Machine builders who buy our 200 V servo amplifiers ask for a motor of ours to go with them, for feed axes on lathes and transfer machines.
We need an AC servo motor of 1 kW with an oil seal and an absolute encoder. It needs no holding brake.

1. Volume: 20,000 a year.
2. Output: 4.8 N m continuous at 2000 r/min, 14.3 N m peak, 3000 r/min maximum. The amplifier gives 5.6 A continuous and 17 A peak per phase.
3. Mounting: 130 mm square flange, pilot 110 h7 and 3 high, four 9 mm holes on a 145 circle. M8 bolts with 16 mm washers go in from the motor's side.
4. Shaft: plain, standing 55 out, with 50 usable at 24 h6 for a clamp coupling.
5. Shaft load: 980 N across at the end and 490 N along the axis, either way. Bearings should last 20,000 h (L10) at that load and 2000 r/min.
6. Load inertia reaches 150 kg cm². The amplifier stays stable up to 15 times the rotor's own.
7. Slow feeds must leave no marks: cogging at most 2% of rated torque.
8. Position: 22 bits a turn, absolute. Turns are counted with the power off, on the amplifier's battery.
9. Surroundings: 40 °C, coolant and oil mist, machine oil at the shaft, no cooling air. IP67 apart from the shaft's passage.
10. Room: at most 150 mm behind the mounting face and 125 mm above the shaft's axis, plugs not counted. One fitter lifts it overhead: 7 kg at most.
11. Our cable sets plug in from above: power to an MS3102A18-10P receptacle, encoder to a CMV1-R10P.
12. Seal and bearings must be replaceable in a repair shop.

We have machining, grinding, presswork, moulding, winding, heat treatment, paint and electronics assembly in house. Foundries, forges, extruders, sheet-metal shops, rubber moulders and catalogue suppliers work for us.

## Design

## What the shaft asks of the motor

The coupling's 980 N acts 55 mm in front of the mounting face. With bearing centres 15 and 81 behind it, the front bearing carries 980 × 136/66 = 2,020 N and the rear one 1,040 N. The 24 mm shaft is most stressed at its step, 51 mm from the end: 980 × 51 = 50 N m, or 37 MPa in bending. Strength is easy; bearing life is not.

The inertia limit asks for at least 150/15 = 10 kg cm² in the rotor. That favours a wide, short motor, as does the length limit.

## Wide and short

The 130 flange leaves room for a 120 stator. I take a bore of 82 and a stack of 37. Rated torque then needs a shear in the gap of 4.8 / (2π × 0.041² × 0.037) = 12 kPa, reasonable without a fan.

| Choice | Taken | Alternative | Why it loses |
|---|---|---|---|
| Rotor | 82 bore, 37 stack | 62 bore | same shear needs a 65 stack: 160 mm behind the face, and too little inertia |
| Coils | one on each of 12 teeth | distributed winding | I would allow 20 to 25 mm for each coil end instead of 10: 152 to 162 mm behind the face |
| Stack | hinged, opened to wind | closed ring | a winding needle needs its own lane in the slot and a mouth wider than 2 mm |
| Frame | extruded tube, cast ends | cast in one with the rear end | 2° of draft over 51 mm leaves 1.8 mm to turn off, which opens pores at the seals |
| Front bearing | 6206 | 6306 | 72 across, it meets the M4 threads on their 76 circle; that circle can't grow, since its bosses already reach the coil ends |

The rear bearing's hub, 58 across, reaches through the connection ring, whose 61 bore clears it by 1.4 mm a side. The length behind the face is 17 + 51 + 26.5 + 38 = 132.5 mm.

## Torque from 5.6 A

Each coil has 86 turns of 0.67 mm wire. Neighbours lie in series and opposite pairs in parallel, so a phase has 172 turns in series. With about 0.88 T in the gap: 2.12 × 2 × 172 × 0.933 × 0.88 × 0.0407 × 0.037 = 0.90 N m/A. At 5.6 A that is 5.0 N m before iron loss and friction. At 3000 r/min the back voltage is 0.90/3 × 314 × √3 = 163 V between lines, below the 200 V supply. Copper loss is 12 × 2.8² × 0.54 = 51 W with the wire cold, and about 70 W at 120 °C.

Twelve slots and ten poles cog every 6°. Two rows of magnets, turned 3° to each other, work against it. A moulded spacer sets pitch and stagger. The steel core gives 8.5 kg cm², the magnets 2.2 and the shaft 0.7: 11.4 together. At 3000 r/min each magnet pulls outward with 0.0076 × 0.0384 × 314² = 29 N; a 0.2 mm glass band takes that at 20 × 29 / (2π × 0.2 × 38) = 12 MPa. The running gap is 0.57 mm.

## Holding the stator when hot

The stack is shrunk into the frame without keys, 0.18 mm over size on the diameter. Tolerances make this 0.125 to 0.27. Aluminium outgrows steel by 1.37 µm/K here, so the loosest pair lets go just above 110 °C. At 100 °C it has 0.015 left. With 3.5 mm of wall that presses with about 0.5 MPa on 12,500 mm²; at a friction of 0.15 and a radius of 60 mm it still holds 56 N m. At 220 °C the frame opens by 0.55 mm, enough to drop the stator in.

The frame's section is a cross. Its corner reliefs leave 8.25 mm round each mounting bolt's axis, for the 16 mm washer. Eight grooves above and eight below add cooling surface.

## Bearings and their seats

The front bearing locates the rotor. Its inner ring lies between a collar and a circlip; its outer ring is clamped by the seal cover, which stands 0.15 off its recess. The rear outer ring must slide under a 90 N wave washer. An aluminium seat would open by about 0.04 mm over 80 K, so a ground steel sleeve carries it.

## Encoder

A resolver won't give 22 bits, so a glass disc turns 3 mm in front of a board with optical read heads, which aren't drawn. The disc has 0.2 mm of float on its hub; its tracks are centred on the turning shaft before the adhesive is cured. A ring magnet in the hub serves the turn count.

## Materials and processes

At 20,000 a year dies and moulds are justified.

| Pieces | Material | Process and what it asks |
|---|---|---|
| Front flange, rear bracket, seal cover, encoder base and cover, connector box | aluminium A380 | die-cast: draft, even walls, about 0.5 mm stock on most machined faces |
| Frame | aluminium 6063-T6 | extruded, sawn, bored: one section throughout |
| Shaft | steel C45 | turned, hardened under the seal, ground |
| Rotor core, bearing sleeve | steel C45 | turned, ground |
| Laminations, 74 | M400-50A | progressive die; segments joined by 0.75 mm hinges |
| Coil caps, magnet spacer | PBT-GF30 V0 | injection moulded |
| Slot liners | PET faced with aramid paper | die-cut, folded hot |
| Encoder hub | aluminium 6061-T6 | turned |
| Connection ring, encoder board | FR4 | etched |
| Box gasket | NBR | die-cut |

Bearings, oil seal, O-rings, magnets, code disc, receptacles and screws are bought.

## Leads and sealing

The connection ring joins the coils in star, so only three phase leads leave the stator. They run from a latched plug round the bearing hub, through a clip and a window into the connector box. Their loop lets the bracket stand 40 mm off while the plug is latched. Earth has its own screw in the bracket. Plug and receptacle are rated 23 A, above the 17 A peak. Six thin wires loop from the encoder board to its receptacle. Their plug on the board is a type for 105 °C; the common one for 85 °C would fall 9 K short of the 94 °C that I expect there.

O-rings of 1.5 mm cord in 1.15 mm of depth are squeezed by 23%; 1 mm gaskets in 0.8 mm by 20%.

## Assembly and repair

1. Fit liners and caps, wind the open stack, close and weld it, stake and solder the connection ring, varnish.
2. Shrink the stator into the frame, then skim both registers true to its bore.
3. Fit sleeve, box, receptacle and leads to the bracket. Latch the phase plug and screw on the bracket.
4. Build the rotor with its flange, bearings and seal cover, and slide it in from the front.
5. Fit encoder base, hub, disc and board; store the pole angle; close the cover.

The seal changes from the front after four M4 screws. For the bearings the encoder comes off first, then the rotor leaves with the flange. Since the disc is bonded to its hub, a new pair goes on afterwards; the disc is centred and the pole angle stored again.

## Check against the brief

The model doesn't yet have the changes that are called for below: it still has the 6206 with its shorter flange, seal cover and shaft, the open encoder, the 10 mm reliefs, the NBR seal, the deeper cooling grooves and the wider tolerance on the laminations.

- **Volume:** suited to 20,000 a year; not costed.
- **Torque and speed:** to be tested. The margin at 5.6 A is small, and 14.3 N m at 17 A allows about 7% for saturation; iron loss, friction, hot magnets and saturation have to be worked out against these first, and the stack lengthened if they take more.
- **Mounting and shaft:** met, to the given sizes, except for the washers. The washer has 0.25 mm to spare, with its bolt in the middle of the hole, but can foul the relief when the bolt sits 0.5 mm off. The reliefs' radius must shrink from 10 to 9 mm, which leaves 8.67 mm round the axis.
- **Shaft load:** strength met. The shaft's 37 MPa, tripled for its notches, makes 111 MPa, against some 200 that C45 bears in rotating bending. The rear bearing's 1,040 N, 64 mm behind the flange joint, pulls the worst M5 screw there with at most about 490 N, far below its preload of some 6,000 N. The axial 490 N puts 123 N on each M4 cover screw or, the other way, loads a circlip groove that holds about 10 kN.
- **Bearing life:** missed. At 980 N the front bearing has an L10 of (19.5/2.02)³ × 10⁶ / 120,000 = 7,500 h, and about 6,500 h with the full axial pull; the rear has (12.8/1.04)³ × 10⁶ / 120,000 = 15,500 h. The front reaches 20,000 h at 700 N across. Counting lubrication and cleanliness I estimate 29,000 h at 980 N, still to be tested. Before release the front bearing must become a 6307 (33.2 kN, 80 × 21), and the flange about 14 mm longer to house it ahead of the coil ends. With centres then 17.5 and 95 behind the face, the front one carries 980 × 150/77.5 = 1,900 N, or 0.56 × 1.9 + 1.95 × 0.58 = 2.2 kN with the axial pull and the wave washer, and lasts (33.2/2.2)³ × 10⁶ / 120,000 = 28,600 h; the rear one carries 920 N and lasts 22,400 h unchanged. This takes 14 of the 17.5 mm that the brief still leaves; a seal cover screwed on outside the 80 ring and a shaft with a 35 journal have to be worked out with it, and whether all this keeps within the 0.8 kg left must still be checked.
- **Inertia:** met, 150/11.4 = 13 times, of 15 allowed.
- **Cogging:** to be tested.
- **Encoder resolution and turn count:** to be tested.
- **40 °C without air:** to be tested. I expect up to 100 °C at the frame and about 94 °C at the encoder board, whose parts must therefore all be rated for 105 °C, as its plug is; the others are still to be chosen.
- **IP67:** to be tested.
- **Machine oil at the shaft:** not met yet. The seal's NBR is good for about 100 °C, and its lip runs hotter than the frame; it must become FKM.
- **Room:** met as drawn, 132.5 of 150 mm behind the face and 112.5 of 125 above the axis; the length is to be checked again with the larger front bearing and the closed encoder.
- **Mass:** met as drawn, 6.2 of 7 kg; to be checked again with the same two changes.
- **Receptacles:** met; both face up.
- **Repair:** met for the seal. Missed for the bearings, unless the shop has a rig that centres the disc within 0.005 mm; otherwise the motor comes back to us. Before release the encoder must become a closed unit with its own bearings, its disc centred in our works, which a shop takes off and refits whole at its old angle; its price, and its fit in the length and weight that the larger front bearing leaves, have to be worked out.

Weak spots still open: only 1.0 mm of wall remains between the rear O-ring's rebate and the cooling grooves. The tightest shrink fit strains the frame to about 70,000 × 0.27/120 = 158 MPa, close to yield, and more under the grooves, past the 170 MPa that 6063-T6 is sure to bear. For both, the grooves must become shallower, and for the fit the laminations' tolerance narrower; then this needs a test. The phase plug is good for 130 °C, less than the wire; its temperature at full load has to be worked out, and a hotter type chosen if it passes that. There is no temperature sensor, so overload protection rests with the amplifier; as the amplifier is ours, we must check that it guards this winding, and add a sensor if it doesn't.

design.py (build123d, millimetres) builds the pieces and their assembly, and ends with product, the parts list, where each made piece names the folder of its shop programs. Its other words: bodies: what moves as one, the first standing still; joins: how the copies of a body hold; joints: a tree, each at 0 in the pose drawn; flexible: thin and springy; cables: drawn only; order: each copy with the way it comes from, and how far; show: about six seconds of the product at work; stands: false if it is held, hung or bolted down; mounted: what a wall, door or bench holds; set: formed after fitting; part_of: the larger machine; in_place: wound, tied or threaded where it sits; carries: the load of its use; yearly: how many are made in a year; spec: the ratings, loads, sizes and flows of such a product; drives: what moves each axis; tolerances: datums, sizes and fits that matter, by piece. Part 1 of 3:

FILE: design.py
"""AC servo motor, 1 kW at 2000 r/min, 130 mm flange, with oil seal and absolute encoder.

Pieces on the motor's axis are drawn with z toward the rear and y up. A station is a distance behind the mounting face.
"""
import functools
import math

from build123d import *


# Mounting face: 130 mm servo flange, pilot 110 h7, M8 bolts on PCD 145, shaft 24 h6 x 55
SIDE = 130
CORNER_D = 165
EAR_T = 12
PILOT_D, PILOT_H = 110, 3
MOUNT_PCD, MOUNT_D = 145, 9
OUTPUT_D, OUTPUT_L = 24, 55

# Lengths and stations of the housing
FLANGE_L, FRAME_L, BRACKET_L = 17, 51, 26.5
CAP_L = 38  # encoder cover
BRACKET_AT = FLANGE_L + FRAME_L
CAP_AT = BRACKET_AT + BRACKET_L

# Cross-section of the body
FLAT = 42.5  # half the width of each flat
RELIEF_R = 10  # room for the mounting bolts with ISO 7089 washers, 16 across
TOP_EDGE = 1
FACET_FROM, FACET_IN = 33, 2  # the sides lean in toward the reliefs
GROOVE_FIRST, GROOVE_PITCH, GROOVE_W, GROOVES = 9, 6, 4.5, 4
GROOVE_FLOOR_R = 63.5
CHANNEL_AT, CHANNEL_W, CHANNEL_DEEP = 26, 6.5, 4.5
FRAME_EDGE_R = 0.5

# Shop allowances
STOCK = 0.5  # on machined faces of die castings
DRAFT, CORE_DRAFT, CAST_R = 1, 2, 0.6
SHUT_OFF_DRAFT = 4  # where one half of a die shuts on the other
LEAD_IN, EDGE = 0.5, 0.3
SLIP, COVER_SLIP = 0.04, 0.15  # off the diameter of a spigot
HOUSING_SLIP = 0.02  # H7/j6: the two registers that line up the bearings
PITCH = {2.5: 0.45, 3: 0.5, 4: 0.7, 5: 0.8}
CLEAR = {2.5: 2.9, 3: 3.4, 4: 4.5, 5: 5.5}
CAP_HEAD = {2.5: (4.5, 2), 3: (5.5, 2.5), 4: (7, 3), 5: (8.5, 4)}  # ISO 4762: head, key
LOCK_WASHER = {3: (5.6, 1), 4: (7, 1.2), 5: (8.8, 1.6)}  # DIN 7980: outside, thickness
WASHER = {3: (3.2, 7, 0.5), 4: (4.3, 9, 0.8)}  # ISO 7089
CORD, REBATE_W, REBATE_DEEP = 1.5, 2.2, 1.15  # O-rings and their rebates

# Housing screws and dowels
FLANGE_SCREW_XY = (-34, 59.3)
NOTCH_W, NOTCH_DEEP = 13, 8
REAR_SCREW_XY = (34.5, 56.5)
REAR_SEAT = 7
FRAME_THREAD = 11.5
DOWEL_D, DOWEL_L, DOWEL_IN, DOWEL_HOLE_D, DOWEL_HOLE_DEEP = 3, 8, 4.5, 3.4, 4.5  # the dowels move outward as the frame shrinks onto the stator
DOWEL_ZONE = 0.05  # position of the dowels and of their holes
REAR_DOWEL_XY = (38.5, -60.5)
FRONT_DOWEL_XY = (-REAR_DOWEL_XY[0], REAR_DOWEL_XY[1])

# Bearings (bore, outside, width) and what holds them
# 980 N at the shaft's end puts 2020 N on the front one: at 2000 r/min L10 is 7,500 h, and L10m 29,000 h (ISO 281, shielded, 80 C)
FRONT_BEARING, FRONT_BEARING_AT = (30, 62, 16), 7
REAR_BEARING, REAR_BEARING_AT = (20, 47, 14), 74
COLLAR_AT = FRONT_BEARING_AT + FRONT_BEARING[2]
SHOULDER_D, HUB_END, HUB_WALL = 55, COLLAR_AT + 2, 4  # the flange's shoulder behind the front outer ring
NIP = 0.15  # the seal cover stands this far off its recess, so that its spigot clamps that ring
SLEEVE_D, SLEEVE_SHRINK, SLEEVE_PLAY, SLEEVE_HUB_D = 51, 0.08, 0.01, 58  # steel seat of the rear outer ring, H6
CIRCLIP_GROOVE_D, CIRCLIP_GROOVE_W, CIRCLIP_T = 28.6, 1.6, 1.5
WAVE_H, WAVE_PRESS = 2.2, 0.15  # fitted height; it is drawn this much into the ring and into its seat

# Seal cover and oil seal
COVER_D, COVER_RECESS_D, COVER_RECESS_DEEP = 88, 89, 5
COVER_T, COVER_L = PILOT_H + COVER_RECESS_DEEP - NIP, PILOT_H + FRONT_BEARING_AT
COVER_RING_D, COVER_GROOVE_DEEP = 65, REBATE_DEEP - NIP  # the O-ring in its back
COVER_GROOVE = ((COVER_RING_D + CORD - REBATE_W) / 2, (COVER_RING_D + CORD + REBATE_W) / 2)
COVER_LIP_D, COVER_RELIEF = 41, 0.7  # behind the seal, clear of shield and inner ring
COVER_PCD, COVER_NOTCH_W, COVER_NOTCH_DEEP = 76, 11, 4.6
COVER_THREAD = 8
POCKET_R0, POCKET_R1, POCKET_RIB, POCKET_ANGLE = 25.7, 41, 3.4, 28
POCKET_DEEP, POCKET_SLOPE, POCKET_CORNER, POCKET_FLOOR_R, POCKET_RIM_R = 4, 16, 3, 1.5, 0.8
SEAL_D, SEAL_OD, SEAL_W, SEAL_SUNK = 30, 45, 7, 0.5

# Inside of flange and bracket
WALL = 3.5
RIB_W, RIB_TOP, CAP_BOSS_AT = 3.6, 13.5, 15
BOSS_D, BOSS_BEVEL = 8.5, 3
SKIN = 2.5  # round the pockets that core out the corners
SEAL_LAND_R, POCKETS_FROM, POCKET_FLOOR = 60.3, 13, 7.5
DIMPLE_XY, DIMPLE_D, DIMPLE_DEEP = (59.5, 45.6), 5, 7
FRONT_SPIGOT_D, FRONT_SPIGOT_L, FRONT_ROOM_D = 117, 6, 112.5
REAR_SPIGOT_D, REAR_SPIGOT_L, REAR_ROOM_D = 120.5, 3.2, 115
WINDOW_W, WINDOW_FROM, WINDOW_TO, WINDOW_R, WINDOW_DEEP = 29, 7, 20.5, 3, 20
BOSS_R, BOSS_SEAT, BOSS_THREAD = 35.5, 16, 6.5  # two bosses beside the hub, for the earth terminal and the lead clip
EARTH_ANGLE, EARTH_HEADING, CLIP_ANGLE = 90, 115, 165

# Stator: 12 slots, 86 turns of 0.67 mm wire on each tooth
STATOR_D, STATOR_BORE, STACK_AT = 120, 82, 26.5
STATOR_SHRINK = 0.18  # on the diameter: it drops into a frame at 220 C, and the loosest fit still grips at 110 C
STATOR_BAND = (-0.02, 0.09)  # on the laminations' rim: the shrink fit alone carries the torque
LAMINATION_T, LAMINATIONS, SLOTS = 0.5, 74, 12
STACK_L = LAMINATION_T * LAMINATIONS  # stacked to a gauge within one sheet; 1.3 stays free before the bracket's spigot
TOOTH_W, TOOTH_ROOT, YOKE_AT = 11.5, 43.3, 52.5
SLOT_MOUTH, TIP_T = 2, 1.2
DOVETAIL_W, DOVETAIL_DEEP, WELD_NOTCH_R = 3, 1.2, 1.3
HINGE_W, HINGE_HOLE_D, SLIT_W = 0.75, 0.8, 0.02
LINER_T, LINER_BEND, LINER_GAP = 0.25, 0.3, 0.03
LINER_OVER, LINER_LIP = 2.7, 4  # creepage to the iron: past each end of the stack, and through the lap
CHEEK_T, CHEEK_H, SADDLE_H, INNER_CHEEK_X, OUTER_CHEEK_X = 1.2, 10, 3.5, 9, 13
PEG_AT, PEG_D, PEG_HOLE_D, PEG_IN, POST_D, STAKE_H = 55, 2, 2.1, 3, 3.4, 0.8
COIL_BUILD, COIL_GAP = 6, 1.3
WIRE_D, TAIL_R, TAIL_HOLE_D, TAIL_PROUD = 0.67, 49, 1, 0.8
BOARD_T = 1.6
RING_D, RING_BORE = 111, 61
RING_AT = STACK_AT + STACK_L + CHEEK_H

# Phase plug on the connection ring, and the clip that holds its leads
PHASE_XY, PHASE_PITCH, PHASE_PIN_D, PHASE_HOLE_D = (11.7, -38.7), 5.7, 1.4, 1.8
PHASE_W, PHASE_H, PHASE_WALL = 17.6, 7.5, 1.2
PHASE_BACK, PHASE_FLOOR, PHASE_MOUTH, PHASE_END = -2, 3, 13, 26  # from the row of pins
PHASE_AXIS, CRIMP_D, CRIMP_END = (PHASE_H + PHASE_WALL) / 2, 2.8, 23
LEAD_D = 2.3  # 1.3 mm2, 600 V, 200 C
LATCH_W, LATCH_AT, LATCH_BARB = 4, 9, 0.6
CLIP_D, CLIP_W, CLIP_T, CLIP_BEND, CLIP_HOLE_D, CLIP_REACH, CLIP_END = 5, 10, 1.2, 1, 4.4, 10.5, 15.5

# Rotor: 10 poles in two rows, staggered by half a cogging period
CORE_D, CORE_BORE, CORE_SHRINK = 74, 32, 0.04
POLES, STAGGER, MAGNET_ARC = 10, 3, 33
MAGNET_T, MAGNET_EDGE, MAGNET_L, BOND = 3.2, 1.2, 18.2, 0.03
SPACER_T, SPACER_H, FINGER_W = 1.6, 2.5, 1.8
CORE_L = 2 * MAGNET_L + SPACER_T
CORE_AT = STACK_AT + (STACK_L - CORE_L) / 2
BAND_T = 0.2

# Shaft
STEP_AT, STEP_NOSE_D, STEP_NOSE_L, STEP_R = -4, 28.5, 2, 1
CENTRE_D, CENTRE_CONE_D, CENTRE_DEEP = 2, 4.25, 5
JOURNAL_FIT, STUB_FIT = 0.01, 0.02  # k5 under the bearings, p5 under the encoder hub
COLLAR_D, NECK_D, TAIL_D, STUB_D = 37, 26, 14, 10
STUB_AT, STUB_END, STUB_THREAD = 100.5, 105.5, 7.5

# Connector box and power receptacle (MS3102A18-10P: flange 35, holes 27 apart, 1 1/8-18 UNEF)
BOX_OFFSET, BOX_AT, BOX_SEAT = 13.5, 72, 65.3
FOOT_W, FOOT_H, FOOT_SEAT, FOOT_SEAT_R = 58, 9.5, 7.5, 4
FOOT_FRONT, FOOT_REAR = BRACKET_AT - BOX_AT, CAP_AT - BOX_AT
FOOT_SCREWS, FOOT_MID = (50, 19), (FOOT_FRONT + FOOT_REAR) / 2
TOWER_W, TOWER_H, TOWER_BULGE, TOWER_R, TOWER_EDGE_R = 36.4, 24.2, 2, 3, 1.5
TOWER_BORE, TOWER_FLOOR, TOWER_CORE_D = 30, 3.5, 6
DUCT_W, DUCT_FROM, DUCT_TO, DUCT_H, DUCT_R = 29, 2.5, 16.5, 13, 3
GASKET_T, GASKET_GAP, GASKET_WEB = 1, 0.8, 3.5
BOX_GASKET = (DUCT_W + 2 * GASKET_WEB, DUCT_TO - DUCT_FROM + 2 * GASKET_WEB)
GASKET_POCKET = (BOX_GASKET[0] + 1, BOX_GASKET[1] + 1)
BOX_THREAD, TOWER_THREAD = 6, 7
POWER_FLANGE, POWER_FLANGE_T, POWER_HOLES = 35, 3.2, 27
POWER_THREAD_D, POWER_H, POWER_BORE, POWER_FLOOR = 28.6, 22.2, 24, 7.5
POWER_BACK_D, POWER_BACK_L, POWER_CUP_END, POWER_PINS = 25.4, 6, 9.5, 8

# Encoder
SEAT_D, SEAT_H, SEAT_BORE = 67, 2.5, 24
BASE_AT = CAP_AT + SEAT_H
BASE_D, BASE_T, BASE_H, BASE_WALL, BASE_SPIGOT_L, BASE_BORE, BASE_PCD = 58, 3, 15.5, 2.5, 3, 14.6, 34
BOARD_PCD, BOARD_BOSS_D, BOARD_THREAD, BOARD_HOLE_D, BOARD_SCREW_ANGLE = 51, 6, 5.5, 2.7, 30
BOARD_AT = BASE_AT + BASE_H
BASE_ANGLES = (90, 215, 325)  # uneven, so that the base fits one way only
BOARD_DOWEL_D, BOARD_DOWEL_L, BOARD_DOWEL_IN, BOARD_DOWEL_HOLE_D = 2, 6, 4, 2.05
PIN_GROOVES, PIN_GROOVE_R = 3, (0.1, 0.25)  # on these dowels: at the tip, and in the middle
HEADER_Y, HEADER_PITCH, HEADER_PINS, HEADER_H, PLUG_TOP = -10, 2, 6, 6, 8
DISC_HUB_AT, DISC_HUB_D, DISC_HUB_L, DISC_HUB_WEB = 101, 18, 9, 6
DISC_SEAT_D, DISC_SEAT, DISC_SEAT_T = 26, 7.5, 2
DISC_D, DISC_BORE, DISC_T, TRACK_R = 42, 16, 1, 17.5
DISC_FLOAT = 0.2  # room to centre the tracks on the turning shaft before the adhesive is cured
TURN_MAGNET = (6, 12, 2)
CAP_D, CAP_END_T, CAP_EDGE_R = 72, 2.5, 3
CAP_RIM_D, CAP_RIM_T, CAP_PCD, CAP_EAR_D, CAP_THREAD = 78, 4, 86, 11, 8
PAD_W, PAD_Y, PAD_FROM, PAD_RIB_Y, PAD_HOLE_D, PAD_THREAD = 28, 37.5, 6, 30, 13, 4.2
SIGNAL_AT, SIGNAL_FLANGE, SIGNAL_FLANGE_T, SIGNAL_HOLES = 21.5, 24, 2, 18
SIGNAL_D, SIGNAL_H, SIGNAL_BORE, SIGNAL_FLOOR = 16, 12.7, 12.6, 4
SIGNAL_BACK_D, SIGNAL_BACK_L, SIGNAL_CUP_END, SIGNAL_PITCH = 12, 5, 7, 2.4

LABEL_SIDE, LABEL_T, LABEL_AT, LABEL_LOW = 13, 0.2, 43.5, 2
RATING_PLATE = (42, 32)


# Places and shared features

def polar(radius, angle):
    return radius * math.cos(math.radians(angle)), radius * math.sin(math.radians(angle))


def circle_of(pcd, count, start=0):
    return [polar(pcd / 2, start + 360 * k / count) for k in range(count)]


def pinwheel(x, y):
    return [(x, y), (-y, x), (-x, -y), (y, -x)]


def corners(wide, long, x=0, y=0):
    return [(x + i * wide / 2, y + j * long / 2) for i, j in pinwheel(1, 1)]


def lean(depth, angle=CORE_DRAFT):
    return depth * math.tan(math.radians(angle))


MOUNT_HOLES = circle_of(MOUNT_PCD, 4, 45)
FLANGE_SCREWS = pinwheel(*FLANGE_SCREW_XY)
NOTCH_XY = (FLANGE_SCREW_XY[0], FLANGE_SCREW_XY[1] + NOTCH_W / 2)
REAR_SCREWS = pinwheel(*REAR_SCREW_XY)
EARTH_XY, CLIP_XY = polar(BOSS_R, EARTH_ANGLE), polar(BOSS_R, CLIP_ANGLE)
COVER_SCREWS = circle_of(COVER_PCD, 4, 45)
CAP_SCREWS = circle_of(CAP_PCD, 4, 45)
BASE_SCREWS = [polar(BASE_PCD / 2, angle) for angle in BASE_ANGLES]
BOARD_SCREWS = circle_of(BOARD_PCD, 3, BOARD_SCREW_ANGLE)
BOARD_DOWELS = circle_of(BOARD_PCD, 2)
BOX_SCREWS = corners(*FOOT_SCREWS, y=FOOT_MID)
SEAT_SCREWS = [(-BOX_OFFSET - x, y - FOOT_FRONT) for x, y in BOX_SCREWS]  # the same, as x and z of the bracket
POWER_SCREWS = corners(POWER_HOLES, POWER_HOLES)
POWER_CONTACTS = dict(zip("ADCB", corners(POWER_PINS, POWER_PINS)))  # insert 18-10: on the pins, A to D run clockwise from the key
SIGNAL_SCREWS = corners(SIGNAL_HOLES, SIGNAL_HOLES)
SIGNAL_CONTACTS = [((k - (n - 1) / 2) * SIGNAL_PITCH, row * SIGNAL_PITCH) for row, n in ((1, 3), (0, 4), (-1, 3)) for k in range(n)]
TAIL_ANGLE = 90 / SLOTS
TAIL_HOLES = circle_of(2 * TAIL_R, 2 * SLOTS, 90 - TAIL_ANGLE)
PEGS = circle_of(2 * PEG_AT, SLOTS, 90)
PHASE_HOLES = [(PHASE_XY[0], PHASE_XY[1] + k * PHASE_PITCH) for k in (-1, 0, 1)]  # U, V, W
HEADER_HOLES = [((k - (HEADER_PINS - 1) / 2) * HEADER_PITCH, HEADER_Y) for k in range(HEADER_PINS)]
FRONT, REAR, TOP = (180, 0, 0), (0, 0, 0), (-90, 0, 0)  # the way that a hole's mouth or a screw's head looks


def facing(way, z, points):
    """Places on a face at z that looks to the front or the rear."""
    return [Location((x, y, z), way) for x, y in points]


def on_top(y, points):
    """Places, given as x and z, on a face at y that looks up."""
    return [Location((x, y, z), TOP) for x, z in points]


def blend(before, corner, after):
    """Start, middle and end of the arc that rounds a corner (x, y, radius)."""
    at, radius = Vector(corner[:2]), corner[2]
    u, v = ((Vector(p[:2]) - at).normalized() for p in (before, after))
    half = math.radians(u.get_angle(v)) / 2
    leg = radius / math.tan(half)
    return [(p.X, p.Y) for p in (at + u * leg, at + (u + v).normalized() * (radius / math.sin(half) - radius), at + v * leg)]


def outline(points, plane=Plane.XY):
    """A closed outline; a third number rounds that corner."""
    ends = [blend(points[k - 1], p, points[(k + 1) % len(points)]) if len(p) > 2 else [p] for k, p in enumerate(points)]
    edges = [Edge.make_three_point_arc(*e) for e in ends if len(e) > 1]
    edges += [Edge.make_line(ends[k - 1][-1], e[0]) for k, e in enumerate(ends) if math.dist(ends[k - 1][-1], e[0]) > 1e-6]
    with BuildSketch() as sketch:
        make_face(edges)
    return plane * sketch.sketch


def section(*points):
    """Half a section through the z axis, from (radius, z) corners."""
    return outline(points, Plane.XZ)


def drill_depth(size, thread):
    return thread + 2 * PITCH[size]


def blind_hole(d, depth):
    with BuildPart() as hole:
        revolve(section((0, 0), (d / 2, 0), (d / 2, -depth), (0, -depth - 0.3 * d)), Axis.Z)
    return hole.part


def tapped_hole(size, thread):
    with BuildPart() as hole:
        add(blind_hole(size - PITCH[size], drill_depth(size, thread)))
        Cylinder(size / 2, thread, align=(Align.CENTER, Align.CENTER, Align.MAX))
    return hole.part


def rounded(sketch, radius):
    with BuildSketch() as plan:
        add(sketch)
        fillet(plan.vertices(), radius)
    return plan.sketch


def die_core(plan, mouth, floor, taper=CORE_DRAFT, radius=CAST_R):
    """What a core leaves out: the plan at z = mouth, drafted toward its floor and rounded there."""
    way = 1 if floor > mouth else -1
    start, cores = Plane(origin=(0, 0, mouth), z_dir=(0, 0, way)), []
    for face in plan.faces():
        with BuildPart() as core:
            extrude(Pos(Z=mouth) * face, abs(floor - mouth), dir=start.z_dir)
            draft(core.faces().sort_by(Axis.Z)[1:-1], start, taper)
            if radius:
                fillet(core.faces().sort_by(Axis.Z)[::way][-1].edges(), radius)
        cores.append(core.part)
    return Compound(cores)


def body_corners():
    """The body's cross: four flats with a relief behind each mounting hole."""
    half = SIDE / 2
    quarter = [(half, FACET_FROM), (half - FACET_IN, FLAT, 1), (FLAT, FLAT, RELIEF_R), (FLAT, half, TOP_EDGE)]
    return mirrored(quarter)


def mirrored(quarter):
    upper = quarter + [(-p[0], *p[1:]) for p in reversed(quarter)]
    return upper + [(p[0], -p[1], *p[2:]) for p in reversed(upper)]


def frame_corners():
    """The extruded section: the cross with cooling grooves above and below, and two channels in each side."""
    half, r = SIDE / 2, FRAME_EDGE_R
    low, high = CHANNEL_AT - CHANNEL_W / 2, CHANNEL_AT + CHANNEL_W / 2
    quarter = [(half, low, r), (half - CHANNEL_DEEP, low, r), (half - CHANNEL_DEEP, high, r), (half, high, r), *body_corners()[:4]]
    for k in reversed(range(GROOVES)):
        outer, inner = (GROOVE_FIRST + k * GROOVE_PITCH + side * GROOVE_W / 2 for side in (1, -1))
        quarter += [(outer, half, r), *[(x, math.sqrt(GROOVE_FLOOR_R**2 - x**2), r) for x in (outer, inner)], (inner, half, r)]
    return mirrored(quarter)


# Front flange

def flange_turning():
    """What the lathe takes from the casting: the front with the bearing seat, and the rear with its spigot."""
    far, c = CORNER_D / 2 + 1, LEAD_IN
    pilot, recess, lip, seat, spigot = PILOT_D / 2 - 0.01, COVER_RECESS_D / 2, SHOULDER_D / 2, FRONT_BEARING[1] / 2, (FRONT_SPIGOT_D - HOUSING_SLIP) / 2
    end, floor = FLANGE_L + FRONT_SPIGOT_L, COVER_RECESS_DEEP
    front = [(far, 0), (pilot, 0), (pilot, c - PILOT_H), (pilot - c, -PILOT_H), (recess, -PILOT_H), (recess, floor)]
    bore = [(seat + c, floor), (seat, floor + c), (seat, COLLAR_AT), (lip, COLLAR_AT), (lip, HUB_END), (recess, HUB_END)]
    rear = [(recess, end), (spigot - c, end), (spigot, end - c), (spigot, FLANGE_L), (far, FLANGE_L)]
    return front + bore + rear + [(far, HUB_END + 2), (0, HUB_END + 2), (0, -PILOT_H - 2), (far, -PILOT_H - 2)]


def flange_pockets():
    """Between the O-ring's land and the rim, clear of the screw seats and the dowel"""
    arm, reach, leg = FLAT - SKIN, SIDE / 2 - SKIN, RELIEF_R - 1.4
    with BuildSketch() as plan:
        add(outline(mirrored([(reach, POCKETS_FROM - 1), (reach - FACET_IN / 2, arm), (arm + leg, arm), (arm, arm + leg), (arm, reach)])))
        Circle(SEAL_LAND_R, mode=Mode.SUBTRACT)
        with PolarLocations(0, 4):
            with Locations(NOTCH_XY):
                SlotCenterToCenter(NOTCH_W, NOTCH_W + 3.5, rotation=90, mode=Mode.SUBTRACT)
            with Locations((0, reach)):
                Rectangle(2 * POCKETS_FROM, NOTCH_W, mode=Mode.SUBTRACT)
        with Locations(FRONT_DOWEL_XY):
            Rectangle(BOSS_D - 2, BOSS_D - 2, mode=Mode.SUBTRACT)
    return rounded(plan.sketch, 1)


@functools.cache
def flange_casting():
    face, nose, end, top = -STOCK, -PILOT_H - STOCK, FLANGE_L + FRONT_SPIGOT_L + STOCK, HUB_END + STOCK
    seat, room, recess = FRONT_BEARING[1] / 2, FRONT_ROOM_D / 2, COVER_RECESS_D / 2
    step, floor, shoulder = COVER_RECESS_DEEP + WALL, COVER_RECESS_DEEP - STOCK, COLLAR_AT - STOCK
    with BuildPart() as casting:
        with BuildSketch(Plane.XY.offset(EAR_T)) as plate:
            Rectangle(SIDE, SIDE)
            Circle(CORNER_D / 2, mode=Mode.INTERSECT)
            fillet(plate.vertices(), 3)
        extrude(amount=face - EAR_T, taper=DRAFT)
        extrude(outline(body_corners(), Plane.XY.offset(EAR_T)), FLANGE_L + STOCK - EAR_T, dir=(0, 0, 1), taper=DRAFT)
        pilot, spigot, hub = PILOT_D / 2 + STOCK, FRONT_SPIGOT_D / 2 + STOCK, seat + HUB_WALL
        revolve(section((0, nose), (pilot - 0.1, nose), (pilot + 0.1, face, 0.6), (spigot + 0.1, face), (spigot + 0.1, FLANGE_L + STOCK), (spigot - 0.1, end), (hub, end), (hub - 0.1, top), (0, top)), Axis.Z)
        # room for the coil ends, with ribs and screw bosses
        revolve(section((hub, end), (hub + lean(end - step), step, 1.5), (recess + WALL - 0.3, step, 1.5), (recess + WALL, WALL, 1.5), (room - lean(end - WALL), WALL, 1.5), (room, end)), Axis.Z, mode=Mode.SUBTRACT)
        with BuildSketch(Plane.XY.offset(WALL - 1)):
            with PolarLocations((hub + room) / 2, 8):
                Rectangle(room - hub + 3, RIB_W)
        extrude(amount=RIB_TOP - WALL + 1, taper=CORE_DRAFT)
        with BuildSketch(Plane.XY.offset(step - 1)):
            with Locations(*COVER_SCREWS):
                Circle(BOSS_D / 2)
        extrude(amount=FLANGE_L + STOCK - step + 1, taper=CORE_DRAFT)
        reach, crown = (COVER_PCD + BOSS_D) / 2, FLANGE_L + STOCK  # the bosses are bevelled to clear the tooth insulators at any angle of the stator
        revolve(section((reach, crown - BOSS_BEVEL), (reach, crown), (reach - BOSS_BEVEL, crown)), Axis.Z, mode=Mode.SUBTRACT)
        lip = SHOULDER_D / 2 - STOCK
        revolve(section((0, nose), (recess - 0.3, nose), (recess - 0.7, floor, 0.6), (seat - 0.25, floor), (seat - 0.85, shoulder, 0.6), (lip + 0.1, shoulder), (lip - 0.1, top), (0, top)), Axis.Z, mode=Mode.SUBTRACT)
        add(die_core(flange_pockets(), FLANGE_L + STOCK, POCKET_FLOOR, radius=0.5), mode=Mode.SUBTRACT)
        with BuildSketch(mode=Mode.PRIVATE) as dimples:  # in the back of the ears
            with Locations(*pinwheel(*DIMPLE_XY), *pinwheel(*DIMPLE_XY[::-1])):
                Circle(DIMPLE_D / 2)
        add(die_core(dimples.sketch, EAR_T, EAR_T - DIMPLE_DEEP, 2 * CORE_DRAFT), mode=Mode.SUBTRACT)
        with BuildSketch(Plane.XY.offset(face)):  # the mounting holes are cored, then drilled
            with Locations(*MOUNT_HOLES):
                Circle(MOUNT_D / 2 - 0.15)
        extrude(amount=EAR_T - face, taper=CORE_DRAFT, mode=Mode.SUBTRACT)
        with BuildSketch(mode=Mode.PRIVATE) as notches:  # for the flange screws, open to the edge
            with PolarLocations(0, 4), Locations(NOTCH_XY):
                SlotCenterToCenter(NOTCH_W, NOTCH_W + 0.4, rotation=90)
        add(die_core(notches.sketch, face, NOTCH_DEEP), mode=Mode.SUBTRACT)
    return casting.part


def make_front_flange():
    with BuildPart() as flange:
        add(flange_casting())
        revolve(section(*flange_turning()), Axis.Z, mode=Mode.SUBTRACT)
        with Locations(*MOUNT_HOLES):
            Hole(MOUNT_D / 2)
        with Locations(*FLANGE_SCREWS):
            Hole(CLEAR[5] / 2)
        with Locations(*facing(FRONT, COVER_RECESS_DEEP, COVER_SCREWS)):
            add(tapped_hole(4, COVER_THREAD), mode=Mode.SUBTRACT)
        with Locations((*FRONT_DOWEL_XY, FLANGE_L)):
            add(blind_hole(DOWEL_HOLE_D, DOWEL_HOLE_DEEP), mode=Mode.SUBTRACT)
    return flange.part


# Seal cover

def pocket_outline(side):
    """One pocket of a pair, on either side of the rib on the x axis."""
    with BuildSketch() as pocket:
        Circle(POCKET_R1)
        Circle(POCKET_R0, mode=Mode.SUBTRACT)
        rib = POCKET_RIB / 2
        wedge = [(rib / math.tan(math.radians(POCKET_ANGLE)), rib), (2 * POCKET_R1, rib), polar(2 * POCKET_R1, POCKET_ANGLE)]
        add(outline([(x, side * y) for x, y in wedge[::side]]), mode=Mode.INTERSECT)
        fillet(pocket.vertices(), POCKET_CORNER)
    return pocket.sketch


def cover_turning():
    """What the lathe takes: the seal's bore, and the back with the spigot that clamps the bearing's outer ring."""
    far, c, back = COVER_D / 2 + 2, EDGE, COVER_L
    spigot, bore, lip, seat = (FRONT_BEARING[1] - COVER_SLIP) / 2, SEAL_OD / 2, COVER_LIP_D / 2, SEAL_SUNK + SEAL_W
    inside = [(0, 0), (bore + 0.3, 0), (bore, 0.8), (bore, seat), (lip, seat), (lip, back)]
    return inside + [(spigot - c, back), (spigot, back - c), (spigot, COVER_T), (far, COVER_T), (far, back + 2), (0, back + 2)]


@functools.cache
def cover_casting():
    back, end, relief = COVER_T + STOCK, COVER_L + STOCK, COVER_L - COVER_RELIEF
    rim, spigot, bore, lip, seat = COVER_D / 2, FRONT_BEARING[1] / 2 + STOCK, SEAL_OD / 2, COVER_LIP_D / 2 - STOCK, SEAL_SUNK + SEAL_W - STOCK
    pockets = [die_core(pocket_outline(side), 0, POCKET_DEEP, POCKET_SLOPE, POCKET_FLOOR_R) for side in (1, -1)]
    with BuildPart() as casting:
        revolve(section((bore - 0.3, 0), (rim - lean(back), 0, 0.6), (rim, back), (spigot + 0.1, back, 0.6), (spigot - 0.1, end), (SHOULDER_D / 2 + 0.3, end),
                        (SHOULDER_D / 2 - 0.5, relief, 0.6), (lip - 0.1, relief), (lip + 0.1, seat), (bore - 0.7, seat, 0.6)), Axis.Z)
        with PolarLocations(0, 4):
            add(pockets, mode=Mode.SUBTRACT)
        rims = casting.faces().sort_by(Axis.Z)[0].inner_wires().sort_by(SortBy.LENGTH)[:-1]
        fillet([edge for rim in rims for edge in rim.edges()], POCKET_RIM_R)
        with BuildSketch(mode=Mode.PRIVATE) as notches:
            with PolarLocations((COVER_PCD + COVER_NOTCH_W) / 2, 4, 45):
                SlotCenterToCenter(COVER_NOTCH_W, COVER_NOTCH_W)
        add(die_core(notches.sketch, 0, COVER_NOTCH_DEEP, POCKET_SLOPE / 2), mode=Mode.SUBTRACT)
    return casting.part


def make_seal_cover():
    with BuildPart() as cover:
        add(cover_casting())
        revolve(section(*cover_turning()), Axis.Z, mode=Mode.SUBTRACT)
        with Locations(*COVER_SCREWS):
            Hole(CLEAR[4] / 2)
        with BuildSketch(Plane.XY.offset(COVER_T)):  # O-ring groove
            Circle(COVER_GROOVE[1])
            Circle(COVER_GROOVE[0], mode=Mode.SUBTRACT)
        extrude(amount=-COVER_GROOVE_DEEP, mode=Mode.SUBTRACT)
    return cover.part


# Frame

def frame_bore():
    """From front to rear: O-ring rebate, flange register, stator shoulder and seat, bracket register, O-ring rebate."""
    front, seat, rear, shoulder, c = FRONT_SPIGOT_D / 2, STATOR_D / 2, REAR_SPIGOT_D / 2, STACK_AT - FLANGE_L, EDGE
    step, back = FRAME_L - REAR_SPIGOT_L, FRAME_L - REBATE_DEEP
    return [(front + REBATE_W, 0), (front + REBATE_W, REBATE_DEEP), (front + c, REBATE_DEEP), (front, REBATE_DEEP + c), (front, shoulder),
            (seat, shoulder), (seat, step - LEAD_IN), (rear, step), (rear, back - c), (rear + c, back), (rear + REBATE_W, back), (rear + REBATE_W, FRAME_L)]


def make_frame():
    with BuildPart() as frame:
        extrude(outline(frame_corners()), FRAME_L, dir=(0, 0, 1))
        revolve(section((0, 0), *frame_bore(), (0, FRAME_L)), Axis.Z, mode=Mode.SUBTRACT)
        with Locations(*facing(FRONT, 0, FLANGE_SCREWS), *facing(REAR, FRAME_L, REAR_SCREWS)):
            add(tapped_hole(5, FRAME_THREAD), mode=Mode.SUBTRACT)
        with Locations(*facing(FRONT, 0, [FRONT_DOWEL_XY]), *facing(REAR, FRAME_L, [REAR_DOWEL_XY])):
            add(blind_hole(DOWEL_D, DOWEL_IN + 1), mode=Mode.SUBTRACT)
    return frame.part


# Rear bracket

BRACKET_HUB = REAR_BEARING_AT - BRACKET_AT - 1  # the hub's mouth
BRACKET_FLOOR = BRACKET_HUB + 1 + REAR_BEARING[2] + WAVE_H  # the wave washer's seat


def bracket_turning():
    """What the lathe takes: the front with its spigot, the bearing sleeve's bore, and the encoder seat."""
    far, c, back, nose = CORNER_D / 2, LEAD_IN, BRACKET_L + SEAT_H, -REAR_SPIGOT_L
    spigot, bore, hole, seat = (REAR_SPIGOT_D - HOUSING_SLIP) / 2, SLEEVE_D / 2, SEAT_BORE / 2, (SEAT_D - SLIP) / 2
    clear = SLEEVE_HUB_D / 2 + 1
    front = [(far, 0), (spigot, 0), (spigot, nose + EDGE), (spigot - EDGE, nose), (clear, nose), (clear, BRACKET_HUB)]
    inside = [(bore + c, BRACKET_HUB), (bore, BRACKET_HUB + c), (bore, BRACKET_FLOOR), (hole, BRACKET_FLOOR), (hole, back - c), (hole + c, back)]
    rear = [(seat - c, back), (seat, back - c), (seat, BRACKET_L), (far, BRACKET_L)]
    return front + inside + rear + [(far, back + 2), (0, back + 2), (0, nose - 2), (far, nose - 2)]


def bracket_pockets():
    """Open to the rear in the corners of the cross; four of them hold the bracket's screws"""
    arm, reach, window = FLAT - SKIN, SIDE / 2 - SKIN, BOX_OFFSET + WINDOW_W / 2 + SKIN
    with BuildSketch() as plan:
        Rectangle(2 * arm, 2 * reach)
        add(outline(mirrored([(reach, FACET_FROM), (reach - FACET_IN + 0.5, arm)])))
        Circle(REAR_ROOM_D / 2 + SKIN - 0.5, mode=Mode.SUBTRACT)
        with PolarLocations(reach, 4):
            Rectangle(2 * NOTCH_W, 2 * POCKETS_FROM, mode=Mode.SUBTRACT)
        with Locations((0, reach)):  # clear of the lead window, the box's screws and the dowel
            Rectangle(window, 4 * NOTCH_W, align=(Align.MAX, Align.CENTER), mode=Mode.SUBTRACT)
        with Locations(*[(x, reach) for x, _ in SEAT_SCREWS[:2]], REAR_DOWEL_XY):
            Rectangle(BOSS_D - 2, 2 * BOX_THREAD + 1, mode=Mode.SUBTRACT)
    return rounded(plan.sketch, 1.5)


def lead_window():
    """Formed by a slide from above"""
    with BuildPart() as window:
        with BuildSketch(Plane.XZ.offset(-BOX_SEAT - 1)):
            with Locations((-BOX_OFFSET, (WINDOW_FROM + WINDOW_TO) / 2)):
                RectangleRounded(WINDOW_W, WINDOW_TO - WINDOW_FROM, WINDOW_R)
        extrude(amount=WINDOW_DEEP, taper=CORE_DRAFT)
    return window.part


@functools.cache
def bracket_casting():
    face, nose, back, end = -STOCK, -REAR_SPIGOT_L - STOCK, BRACKET_L + STOCK, BRACKET_L + SEAT_H + STOCK
    floor, mouth, room, bore = BRACKET_L - WALL, BRACKET_HUB - STOCK, REAR_ROOM_D / 2, SLEEVE_D / 2
    spigot, seat, hub, hole = REAR_SPIGOT_D / 2 + STOCK, SEAT_D / 2 + STOCK, SLEEVE_HUB_D / 2, SEAT_BORE / 2
    pad, pad_edge = BOX_SEAT + 0.7, FOOT_W / 2 - BOX_OFFSET
    cross = body_corners()
    with BuildPart() as casting:
        extrude(outline(cross[:4] + [(pad_edge + 1, SIDE / 2), (pad_edge, pad), (-FLAT, pad)] + cross[5:], Plane.XY.offset(face)), back - face, dir=(0, 0, 1), taper=DRAFT)
        revolve(section((0, nose), (spigot - 0.1, nose), (spigot + 0.1, face, 0.6), (spigot + 1.5, face), (spigot + 1.5, back), (seat + 0.1, back, 0.6), (seat - 0.1, end), (0, end)), Axis.Z)
        # room for the connection ring and leads, with the bearing hub, ribs and bosses
        revolve(section((0, nose), (room, nose), (room - lean(floor - nose, 1.6), floor, 1.5), (hub + lean(floor - mouth), floor, 2), (hub, mouth), (0, mouth)), Axis.Z, mode=Mode.SUBTRACT)
        with BuildSketch(Plane.XY.offset(floor + 1)):  # no rib under the window, and none behind the phase plug
            with PolarLocations(0, 2), PolarLocations((hub + room) / 2, 3, -45, 135):
                Rectangle(room - hub + 2, RIB_W)
        extrude(amount=BOSS_SEAT - floor, taper=CORE_DRAFT)
        fillet(casting.edges(Select.NEW), CAST_R)
        with BuildSketch(Plane.XY.offset(floor + 1)):
            with Locations(*CAP_SCREWS):
                Circle(BOSS_D / 2)
        extrude(amount=CAP_BOSS_AT - floor - 1, taper=CORE_DRAFT)
        with BuildSketch(Plane.XY.offset(floor + 1)):
            with Locations(Rot(Z=EARTH_ANGLE), Rot(Z=CLIP_ANGLE)):
                SlotCenterPoint((BOSS_R - 2, 0), (BOSS_R, 0), BOSS_D)
        extrude(amount=BOSS_SEAT - floor - 1, taper=CORE_DRAFT)
        shoulder = BRACKET_FLOOR - STOCK
        revolve(section((0, mouth), (bore - 0.25, mouth), (bore - 0.8, shoulder, 0.6), (hole - 0.3, shoulder), (hole - 0.7, end), (0, end)), Axis.Z, mode=Mode.SUBTRACT)
        add(die_core(bracket_pockets(), back, REAR_SEAT, radius=0.5), mode=Mode.SUBTRACT)
        add(lead_window(), mode=Mode.SUBTRACT)
    return casting.part


def make_rear_bracket():
    top = Plane(origin=(-BOX_OFFSET, BOX_SEAT, 0), x_dir=(-1, 0, 0), z_dir=(0, 1, 0))
    with BuildPart() as bracket:
        add(bracket_casting())
        revolve(section(*bracket_turning()), Axis.Z, mode=Mode.SUBTRACT)
        with BuildSketch(top):  # seat of the connector box
            Rectangle(2 * FOOT_W, 3 * BRACKET_L)
        extrude(amount=2, mode=Mode.SUBTRACT)
        with Locations(*on_top(BOX_SEAT, SEAT_SCREWS)):
            add(tapped_hole(3, BOX_THREAD), mode=Mode.SUBTRACT)
        with Locations(*REAR_SCREWS):
            Hole(CLEAR[5] / 2)
        with Locations(*BASE_SCREWS):
            Hole(3 / 2)  # M3 through
        with Locations(*facing(REAR, BRACKET_L, CAP_SCREWS)):
            add(tapped_hole(4, CAP_THREAD), mode=Mode.SUBTRACT)
        with Locations(*facing(FRONT, BOSS_SEAT, [EARTH_XY, CLIP_XY])):
            add(tapped_hole(4, BOSS_THREAD), mode=Mode.SUBTRACT)
        with Locations(*facing(FRONT, 0, [REAR_DOWEL_XY])):
            add(blind_hole(DOWEL_HOLE_D, DOWEL_HOLE_DEEP), mode=Mode.SUBTRACT)
    return bracket.part


SLEEVE_L = BRACKET_FLOOR - BRACKET_HUB


def make_bearing_sleeve():
    with BuildPart() as sleeve:
        add(flat_ring(REAR_BEARING[1] + SLEEVE_PLAY, SLEEVE_D + SLEEVE_SHRINK, SLEEVE_L))
        chamfer(sleeve.edges().filter_by(GeomType.CIRCLE), LEAD_IN)
    return sleeve.part


# Connector box: z up along the receptacle, y toward the rear

def tower_outline(z, grow, rear):
    half = TOWER_W / 2 + grow
    with BuildSketch() as plan:
        with BuildLine():
            Polyline((half, -half), (half, rear), (-half, rear), (-half, -half))
            ThreePointArc((-half, -half), (0, -half - TOWER_BULGE), (half, -half))
        make_face()
        fillet(plan.vertices(), TOWER_R)
    return Plane.XY.offset(z) * plan.sketch


def box_duct():
    """The passage from the bracket's window up into the tower; its core shuts on that of the tower's bore"""
    with BuildSketch() as plan:
        with Locations((0, (DUCT_FROM + DUCT_TO) / 2)):
            RectangleRounded(DUCT_W, DUCT_TO - DUCT_FROM, DUCT_R)
    return die_core(plan.sketch, -STOCK, DUCT_H, SHUT_OFF_DRAFT, radius=1)


@functools.cache
def box_casting():
    top = TOWER_H + STOCK
    with BuildPart() as casting:
        loft([tower_outline(-STOCK, lean(top, DRAFT), FOOT_REAR - 0.5), tower_outline(top, 0, TOWER_W / 2)], ruled=True)
        fillet(casting.edges().group_by(Axis.Z)[-1], TOWER_EDGE_R)
        with BuildSketch(Plane.XY.offset(-STOCK)):
            with Locations((0, FOOT_MID)):
                RectangleRounded(FOOT_W, BRACKET_L, 1)
        extrude(amount=FOOT_H + STOCK, taper=DRAFT)
        fillet(casting.edges(Select.NEW).filter_by_position(Axis.Z, FOOT_H - 0.1, FOOT_H + 0.1), CAST_R)
        with BuildSketch(mode=Mode.PRIVATE) as seats:  # screw seats at the foot's corners
            with Locations(*corners(*(n + 2 * FOOT_SEAT_R for n in FOOT_SCREWS), y=FOOT_MID)):
                RectangleRounded(4 * FOOT_SEAT_R, 4 * FOOT_SEAT_R, FOOT_SEAT_R)
        add(die_core(seats.sketch, FOOT_H, FOOT_SEAT, radius=0), mode=Mode.SUBTRACT)
        revolve(section((0, TOWER_FLOOR), (TOWER_BORE / 2 - lean(top - TOWER_FLOOR), TOWER_FLOOR, 1.5), (TOWER_BORE / 2, top), (0, top)), Axis.Z, mode=Mode.SUBTRACT)
        add(box_duct(), mode=Mode.SUBTRACT)
        with BuildSketch(mode=Mode.PRIVATE) as wells:  # cores under the tower's front corners
            with Locations(*POWER_SCREWS[2:]):
                Circle(TOWER_CORE_D / 2)
        add(die_core(wells.sketch, -STOCK, DUCT_H), mode=Mode.SUBTRACT)
        with BuildSketch(mode=Mode.PRIVATE) as slots:  # and under the foot, between its screws
            with GridLocations(FOOT_SCREWS[0] - 2, 0, 2, 1), Locations((0, FOOT_MID)):
                SlotOverall(FOOT_SCREWS[1] - 7, TOWER_CORE_D - 1, rotation=90)
        add(die_core(slots.sketch, -STOCK, FOOT_SEAT - SKIN, 2 * CORE_DRAFT), mode=Mode.SUBTRACT)
    return casting.part


def make_connector_box():
    with BuildPart() as box:
        add(box_casting())
        split(bisect_by=Plane.XY, keep=Keep.TOP)
        split(bisect_by=Plane.XY.offset(TOWER_H), keep=Keep.BOTTOM)
        with BuildSketch():  # gasket pocket
            with Locations((0, (DUCT_FROM + DUCT_TO) / 2)):
                RectangleRounded(*GASKET_POCKET, GASKET_WEB + 1)
        extrude(amount=GASKET_GAP, mode=Mode.SUBTRACT)
        with Locations(*BOX_SCREWS):
            Hole(CLEAR[3] / 2)
        with Locations(*facing(REAR, TOWER_H, POWER_SCREWS)):
            add(tapped_hole(3, TOWER_THREAD), mode=Mode.SUBTRACT)
    return box.part


def make_box_gasket():
    with BuildPart() as gasket:
        with BuildSketch():
            RectangleRounded(*BOX_GASKET, GASKET_WEB + 1)
            RectangleRounded(DUCT_W, DUCT_TO - DUCT_FROM, DUCT_R, mode=Mode.SUBTRACT)
        extrude(amount=GASKET_T)
    return gasket.part


# Stator

def turned(points, angle):
    c, s = math.cos(math.radians(angle)), math.sin(math.radians(angle))
    return [(p[0] * c - p[1] * s, p[0] * s + p[1] * c, *p[2:]) for p in points]


def slot_corners():
    """The slot on the +x side of the upright tooth, with its mouth run out into the bore."""
    half = 180 / SLOTS
    tip = [(-SLOT_MOUTH / 2, STATOR_BORE / 2 - 1), (-SLOT_MOUTH / 2, STATOR_BORE / 2 + TIP_T)]
    flank = tip + turned([(TOOTH_W / 2, TOOTH_ROOT), (TOOTH_W / 2, YOKE_AT)], half)
    both = flank + [(0, YOKE_AT / math.cos(math.radians(half)))] + [(-x, y) for x, y in reversed(flank)]
    return turned(both, -half)[::-1]


def dovetail_corners():
    """The groove behind the upright tooth, by which the winder holds it and the shrinking fixture clocks it."""
    rim, half = STATOR_D / 2, DOVETAIL_W / 2
    return [(half + 0.3, rim - DOVETAIL_DEEP), (half - 0.2, rim + 0.8), (0.2 - half, rim + 0.8), (-half - 0.3, rim - DOVETAIL_DEEP)]


GROOVES_BEHIND_TEETH = [turned(dovetail_corners(), 360 * k / SLOTS) for k in range(SLOTS)]
JOINT_ANGLES = [360 * (k + 0.5) / SLOTS for k in range(SLOTS)]  # the last is the closing joint, the others are hinges
HINGE_AT = (STATOR_D - HINGE_HOLE_D) / 2 - HINGE_W
HINGE_HOLES = [polar(HINGE_AT, angle) for angle in JOINT_ANGLES[:-1]]
WELD_NOTCH = polar(STATOR_D / 2, JOINT_ANGLES[-1])
SLITS = [(polar(YOKE_AT, angle), polar(HINGE_AT, angle)) for angle in JOINT_ANGLES]


def make_stator_lamination():
    """Twelve segments that hang together by thin hinges at the rim, so that the stack opens for winding."""
    with BuildPart() as lamination:
        with BuildSketch():
            Circle((STATOR_D + STATOR_SHRINK) / 2)
            Circle(STATOR_BORE / 2, mode=Mode.SUBTRACT)
            with PolarLocations(0, SLOTS):
                add(outline(slot_corners()), mode=Mode.SUBTRACT)
            for groove in GROOVES_BEHIND_TEETH:
                add(outline(groove), mode=Mode.SUBTRACT)
            with Locations(*HINGE_HOLES):
                Circle(HINGE_HOLE_D / 2, mode=Mode.SUBTRACT)
            with Locations(*PEGS):
                Circle(PEG_HOLE_D / 2, mode=Mode.SUBTRACT)
            with Locations(WELD_NOTCH):
                Circle(WELD_NOTCH_R, mode=Mode.SUBTRACT)
            for angle, (start, end) in zip(JOINT_ANGLES, SLITS):
                with Locations(Location(start, angle)):
                    Rectangle(math.dist(start, end), SLIT_W, align=(Align.MIN, Align.CENTER), mode=Mode.SUBTRACT)
        extrude(amount=LAMINATION_T)
    return lamination.part


SHOE_TIP = slot_corners()[-2]
SHOE_ANGLE = math.degrees(math.atan2(SHOE_TIP[1] - TOOTH_ROOT, SHOE_TIP[0] - TOOTH_W / 2))  # the back of the tooth's shoe
LINER_L = STACK_L + 2 * LINER_OVER
COIL_X, COIL_FROM, COIL_TO = TOOTH_W / 2 + LINER_T + 0.1, TOOTH_ROOT + LINER_T + 0.05, YOKE_AT - LINER_T - 0.15


def beside(point, angle, off):
    """The line at an angle that passes so far to the left of a point."""
    return Axis(Vector(point) + Vector(polar(off, angle + 90)), (*polar(1, angle), 0))


def liner_corners():
    """The middle of the film, clockwise round one coil side: lip, shoe, tooth, yoke, and the flap that laps the lip."""
    off, middle = LINER_GAP + LINER_T / 2, 90 - 180 / SLOTS
    root = (TOOTH_W / 2, TOOTH_ROOT)
    legs = [beside((0, 0), middle, off + LINER_T + LINER_GAP), beside(root, SHOE_ANGLE, off), beside(root, -90, off), beside((0, YOKE_AT), 180, off), beside((0, 0), middle, off)]
    bends = [a.intersect(b) for a, b in zip(legs, legs[1:])]
    ends = [bends[0] + legs[0].direction * LINER_LIP, legs[1].intersect(legs[4]) + legs[4].direction * 0.6]
    return [(p.X, p.Y) for p in (ends[0], *bends, ends[1])]


def make_slot_liner():
    """One film from end to end of the slot; its flap parts the coil from the next phase. z = 0 lies in the middle of the stack."""
    with BuildPart() as liner:
        with BuildSketch():
            with BuildLine():
                FilletPolyline(*liner_corners(), radius=LINER_BEND + LINER_T / 2)
            trace(line_width=LINER_T)
        extrude(amount=LINER_L / 2, both=True)
    return liner.part

def end_cap(post_h):
    """z = 0 lies on the stack's end. The saddle stands between the ends of two liners, and a peg enters the yoke."""
    half, root, yoke = TOOTH_W / 2 - LINER_GAP, TOOTH_ROOT - LINER_GAP, YOKE_AT + LINER_GAP
    tip = root + (INNER_CHEEK_X - half) * math.tan(math.radians(SHOE_ANGLE))
    inner = [(half - 0.3, root - CHEEK_T), (INNER_CHEEK_X - 0.55, tip - CHEEK_T + 0.15), (INNER_CHEEK_X, tip), (half, root)]
    with BuildPart() as cap:
        with BuildSketch():  # the cheeks that hold the coil's end
            add(outline(inner + [(-x, y) for x, y in reversed(inner)]))
            with Locations((0, yoke + CHEEK_T / 2)):
                Rectangle(2 * OUTER_CHEEK_X, CHEEK_T)
        extrude(amount=CHEEK_H, taper=0.6)
        with BuildSketch(Plane.XZ.offset(CHEEK_T / 2 - root)):  # the saddle that the wire runs over
            add(outline([(-half, 0), (half, 0), (half - 0.05, SADDLE_H, 1), (0.05 - half, SADDLE_H, 1)]))
        extrude(amount=root - yoke - CHEEK_T)
        with BuildSketch(mode=Mode.PRIVATE) as hollow:
            with Locations((0, (root + yoke) / 2)):
                RectangleRounded(2 * (half - CHEEK_T), yoke - root, 1)
        add(die_core(hollow.sketch, 0, SADDLE_H - CHEEK_T, radius=0.5), mode=Mode.SUBTRACT)
        with BuildSketch():
            with Locations((0, PEG_AT)):
                Circle(POST_D / 2)
                Rectangle(POST_D - 1, PEG_AT - yoke - CHEEK_T / 2, align=(Align.CENTER, Align.MAX))
        extrude(amount=post_h, taper=0.6)
        with BuildSketch():
            with Locations((0, PEG_AT)):
                Circle(PEG_D / 2)
        extrude(amount=-PEG_IN, taper=DRAFT)
    return cap.part


def make_tooth_insulator():
    return end_cap(CHEEK_T)


def make_ring_insulator(staked=True):
    """The rear cap carries the connection ring on a post, whose peg is heat-staked over it."""
    head_d, head_h = (POST_D, STAKE_H) if staked else (PEG_D, STAKE_H * (POST_D / PEG_D) ** 2)
    with BuildPart() as cap:
        add(end_cap(CHEEK_H))
        for d, z, high in ((PEG_D, CHEEK_H, BOARD_T), (head_d, CHEEK_H + BOARD_T, head_h)):
            with Locations((0, PEG_AT, z)):
                Cylinder(d / 2, high, align=(Align.CENTER, Align.CENTER, Align.MIN))
    return cap.part


def make_coil():
    """z = 0 lies in the middle of the stack; start and finish lead to the ring. The turns, 0.75 over their enamel, fill 78% of one body"""
    long, half = STACK_L + 2 * SADDLE_H, math.pi / SLOTS
    inset = COIL_X + COIL_GAP / 2 / math.cos(half)
    tail_x, tail_y = polar(TAIL_R, 90 - TAIL_ANGLE)
    with BuildPart() as coil:
        for y in (COIL_FROM, (COIL_BUILD + inset) / math.tan(half), COIL_TO):
            build = min(y * math.tan(half) - inset, COIL_BUILD)
            with BuildSketch(Plane.XZ.offset(-y)):
                RectangleRounded(2 * (COIL_X + build), long + 2 * build, build + 0.8)
        loft(ruled=True)
        with BuildSketch(Plane.XZ):
            RectangleRounded(2 * COIL_X, long, 0.8)
        extrude(amount=-YOKE_AT, mode=Mode.SUBTRACT)
        with BuildSketch(Plane.XY.offset(long / 2 + 2)):
            with Locations((tail_x, tail_y), (-tail_x, tail_y)):
                Circle(WIRE_D / 2)
        extrude(amount=CHEEK_H - SADDLE_H - 2 + BOARD_T + TAIL_PROUD)
    return coil.part


def make_connection_ring():
    with BuildPart() as ring:
        with BuildSketch():
            Circle(RING_D / 2)
            Circle(RING_BORE / 2, mode=Mode.SUBTRACT)
            for holes, d in ((TAIL_HOLES, TAIL_HOLE_D), (PHASE_HOLES, PHASE_HOLE_D), (PEGS, PEG_HOLE_D)):
                with Locations(*holes):
                    Circle(d / 2, mode=Mode.SUBTRACT)
        extrude(amount=BOARD_T)
    return ring.part


# Rotor

def shaft_front():
    """(radius, z) from the output end to the collar."""
    out, journal, c = OUTPUT_D / 2, (FRONT_BEARING[0] + JOURNAL_FIT) / 2, LEAD_IN
    return [(out - c, -OUTPUT_L), (out, c - OUTPUT_L), (out, STEP_AT, STEP_R), (STEP_NOSE_D / 2, STEP_AT), (journal, STEP_AT + STEP_NOSE_L),
            (journal, COLLAR_AT), (COLLAR_D / 2 - c, COLLAR_AT), (COLLAR_D / 2, COLLAR_AT + c)]


def shaft_rear():
    """(radius, z) from the encoder end to the collar"""
    c, points = LEAD_IN, []
    steps = [(STUB_D + STUB_FIT, STUB_END), (TAIL_D, STUB_AT), (REAR_BEARING[0] + JOURNAL_FIT, REAR_BEARING_AT + REAR_BEARING[2] + c),
             (NECK_D, REAR_BEARING_AT), (CORE_BORE + CORE_SHRINK, CORE_AT + CORE_L), (COLLAR_D, CORE_AT)]
    for (d, z), (_, following) in zip(steps, steps[1:] + [(0, None)]):
        points += [(d / 2 - c, z), (d / 2, z - c)] + ([(d / 2, following)] if following else [])
    return points


def make_shaft():
    cone = (CENTRE_CONE_D - CENTRE_D) / 2 / math.tan(math.radians(30))
    centre = [(0, CENTRE_DEEP + 0.3 * CENTRE_D - OUTPUT_L), (CENTRE_D / 2, CENTRE_DEEP - OUTPUT_L), (CENTRE_D / 2, cone - OUTPUT_L), (CENTRE_CONE_D / 2, -OUTPUT_L)]
    with BuildPart() as shaft:
        revolve(section(*centre, *shaft_front(), *reversed(shaft_rear()), (0, STUB_END)), Axis.Z)
        with BuildSketch(Plane.XY.offset(FRONT_BEARING_AT)):  # DIN 471 groove
            Circle(COLLAR_D / 2)
            Circle(CIRCLIP_GROOVE_D / 2, mode=Mode.SUBTRACT)
        extrude(amount=-CIRCLIP_GROOVE_W, mode=Mode.SUBTRACT)
        with Locations((0, 0, STUB_END)):
            add(tapped_hole(3, STUB_THREAD), mode=Mode.SUBTRACT)
    return shaft.part


def make_rotor_core():
    with BuildPart() as core:
        with BuildSketch():
            Circle(CORE_D / 2)
            Circle(CORE_BORE / 2, mode=Mode.SUBTRACT)
        extrude(amount=CORE_L)
        chamfer(core.edges().filter_by(GeomType.CIRCLE), LEAD_IN)
    return core.part


def make_magnet():
    """A crowned arc magnet for a sinusoidal field"""
    seat, half = CORE_D / 2 + BOND, MAGNET_ARC / 2
    with BuildPart() as magnet:
        with BuildSketch():
            with BuildLine():
                under = ThreePointArc(polar(seat, -half), (seat, 0), polar(seat, half))
                crown = ThreePointArc(polar(seat + MAGNET_EDGE, -half), (seat + MAGNET_T, 0), polar(seat + MAGNET_EDGE, half))
                Line(under @ 0, crown @ 0)
                Line(under @ 1, crown @ 1)
            make_face()
        extrude(amount=MAGNET_L)
    return magnet.part


def make_magnet_spacer():
    """A ring between the two rows of magnets. Its fingers give their pitch and stagger, and end flush with the core's faces"""
    seat = CORE_D / 2 + BOND
    with BuildPart() as spacer:
        add(flat_ring(2 * seat, 2 * (seat + SPACER_H), SPACER_T))
        for row, reach in enumerate((-MAGNET_L, MAGNET_L)):
            with BuildSketch(mode=Mode.PRIVATE) as fingers:
                with PolarLocations(seat + SPACER_H / 2, POLES, 180 / POLES + row * STAGGER):
                    RectangleRounded(SPACER_H - 0.1, FINGER_W, 0.4)
            add(die_core(fingers.sketch, row * SPACER_T, row * SPACER_T + reach, 0.5, radius=0))
    return spacer.part


def flat_ring(bore, outside, thick):
    with BuildPart() as ring:
        with BuildSketch():
            Circle(outside / 2)
            Circle(bore / 2, mode=Mode.SUBTRACT)
        extrude(amount=thick)
    return ring.part


def make_magnet_band():
    inside = CORE_D + 2 * (BOND + MAGNET_T)
    return flat_ring(inside, inside + 2 * BAND_T, CORE_L)


# Encoder

def base_turning():
    far, c, spigot, bore = BASE_D / 2 + 2, LEAD_IN, (SEAT_BORE - SLIP) / 2, BASE_BORE / 2
    front = [(far, 0), (spigot, 0), (spigot, c - BASE_SPIGOT_L), (spigot - c, -BASE_SPIGOT_L), (bore, -BASE_SPIGOT_L), (bore, BASE_H), (far, BASE_H)]
    return front + [(far, BASE_H + 2), (0, BASE_H + 2), (0, -BASE_SPIGOT_L - 2), (far, -BASE_SPIGOT_L - 2)]


@functools.cache
def base_casting():
    face, nose, top = -STOCK, -BASE_SPIGOT_L - STOCK, BASE_H + STOCK
    rim, spigot, bore = BASE_D / 2, SEAT_BORE / 2 + STOCK, BASE_BORE / 2
    with BuildPart() as casting:
        revolve(section((bore - 0.7, nose), (spigot - 0.1, nose), (spigot + 0.1, face, 0.6), (rim, face), (rim - lean(top, DRAFT), top), (rim - BASE_WALL, top),
                        (rim - BASE_WALL - lean(top - BASE_T), BASE_T, 1), (bore - 0.3, BASE_T)), Axis.Z)
        with BuildSketch(mode=Mode.PRIVATE) as bosses:
            with PolarLocations(BOARD_PCD / 2 - 0.5, 3, BOARD_SCREW_ANGLE):
                RectangleRounded(BOARD_BOSS_D, BOARD_BOSS_D + 1, 1.5)
            with PolarLocations(BOARD_PCD / 2, len(BOARD_DOWELS)):
                RectangleRounded(BOARD_BOSS_D - 1, BOARD_BOSS_D, 1.5)
        add(die_core(bosses.sketch, BASE_T - 1, top, radius=0))
        fillet(casting.edges(Select.NEW), CAST_R)
    return casting.part


def make_encoder_base():
    with BuildPart() as base:
        add(base_casting())
        revolve(section(*base_turning()), Axis.Z, mode=Mode.SUBTRACT)
        with Locations(*BASE_SCREWS):
            Hole(CLEAR[3] / 2)
        with Locations(*facing(REAR, BASE_H, BOARD_SCREWS)):
            add(tapped_hole(2.5, BOARD_THREAD), mode=Mode.SUBTRACT)
        with Locations(*facing(REAR, BASE_H, BOARD_DOWELS)):
            add(blind_hole(BOARD_DOWEL_D, BOARD_DOWEL_IN + 1), mode=Mode.SUBTRACT)
    return base.part
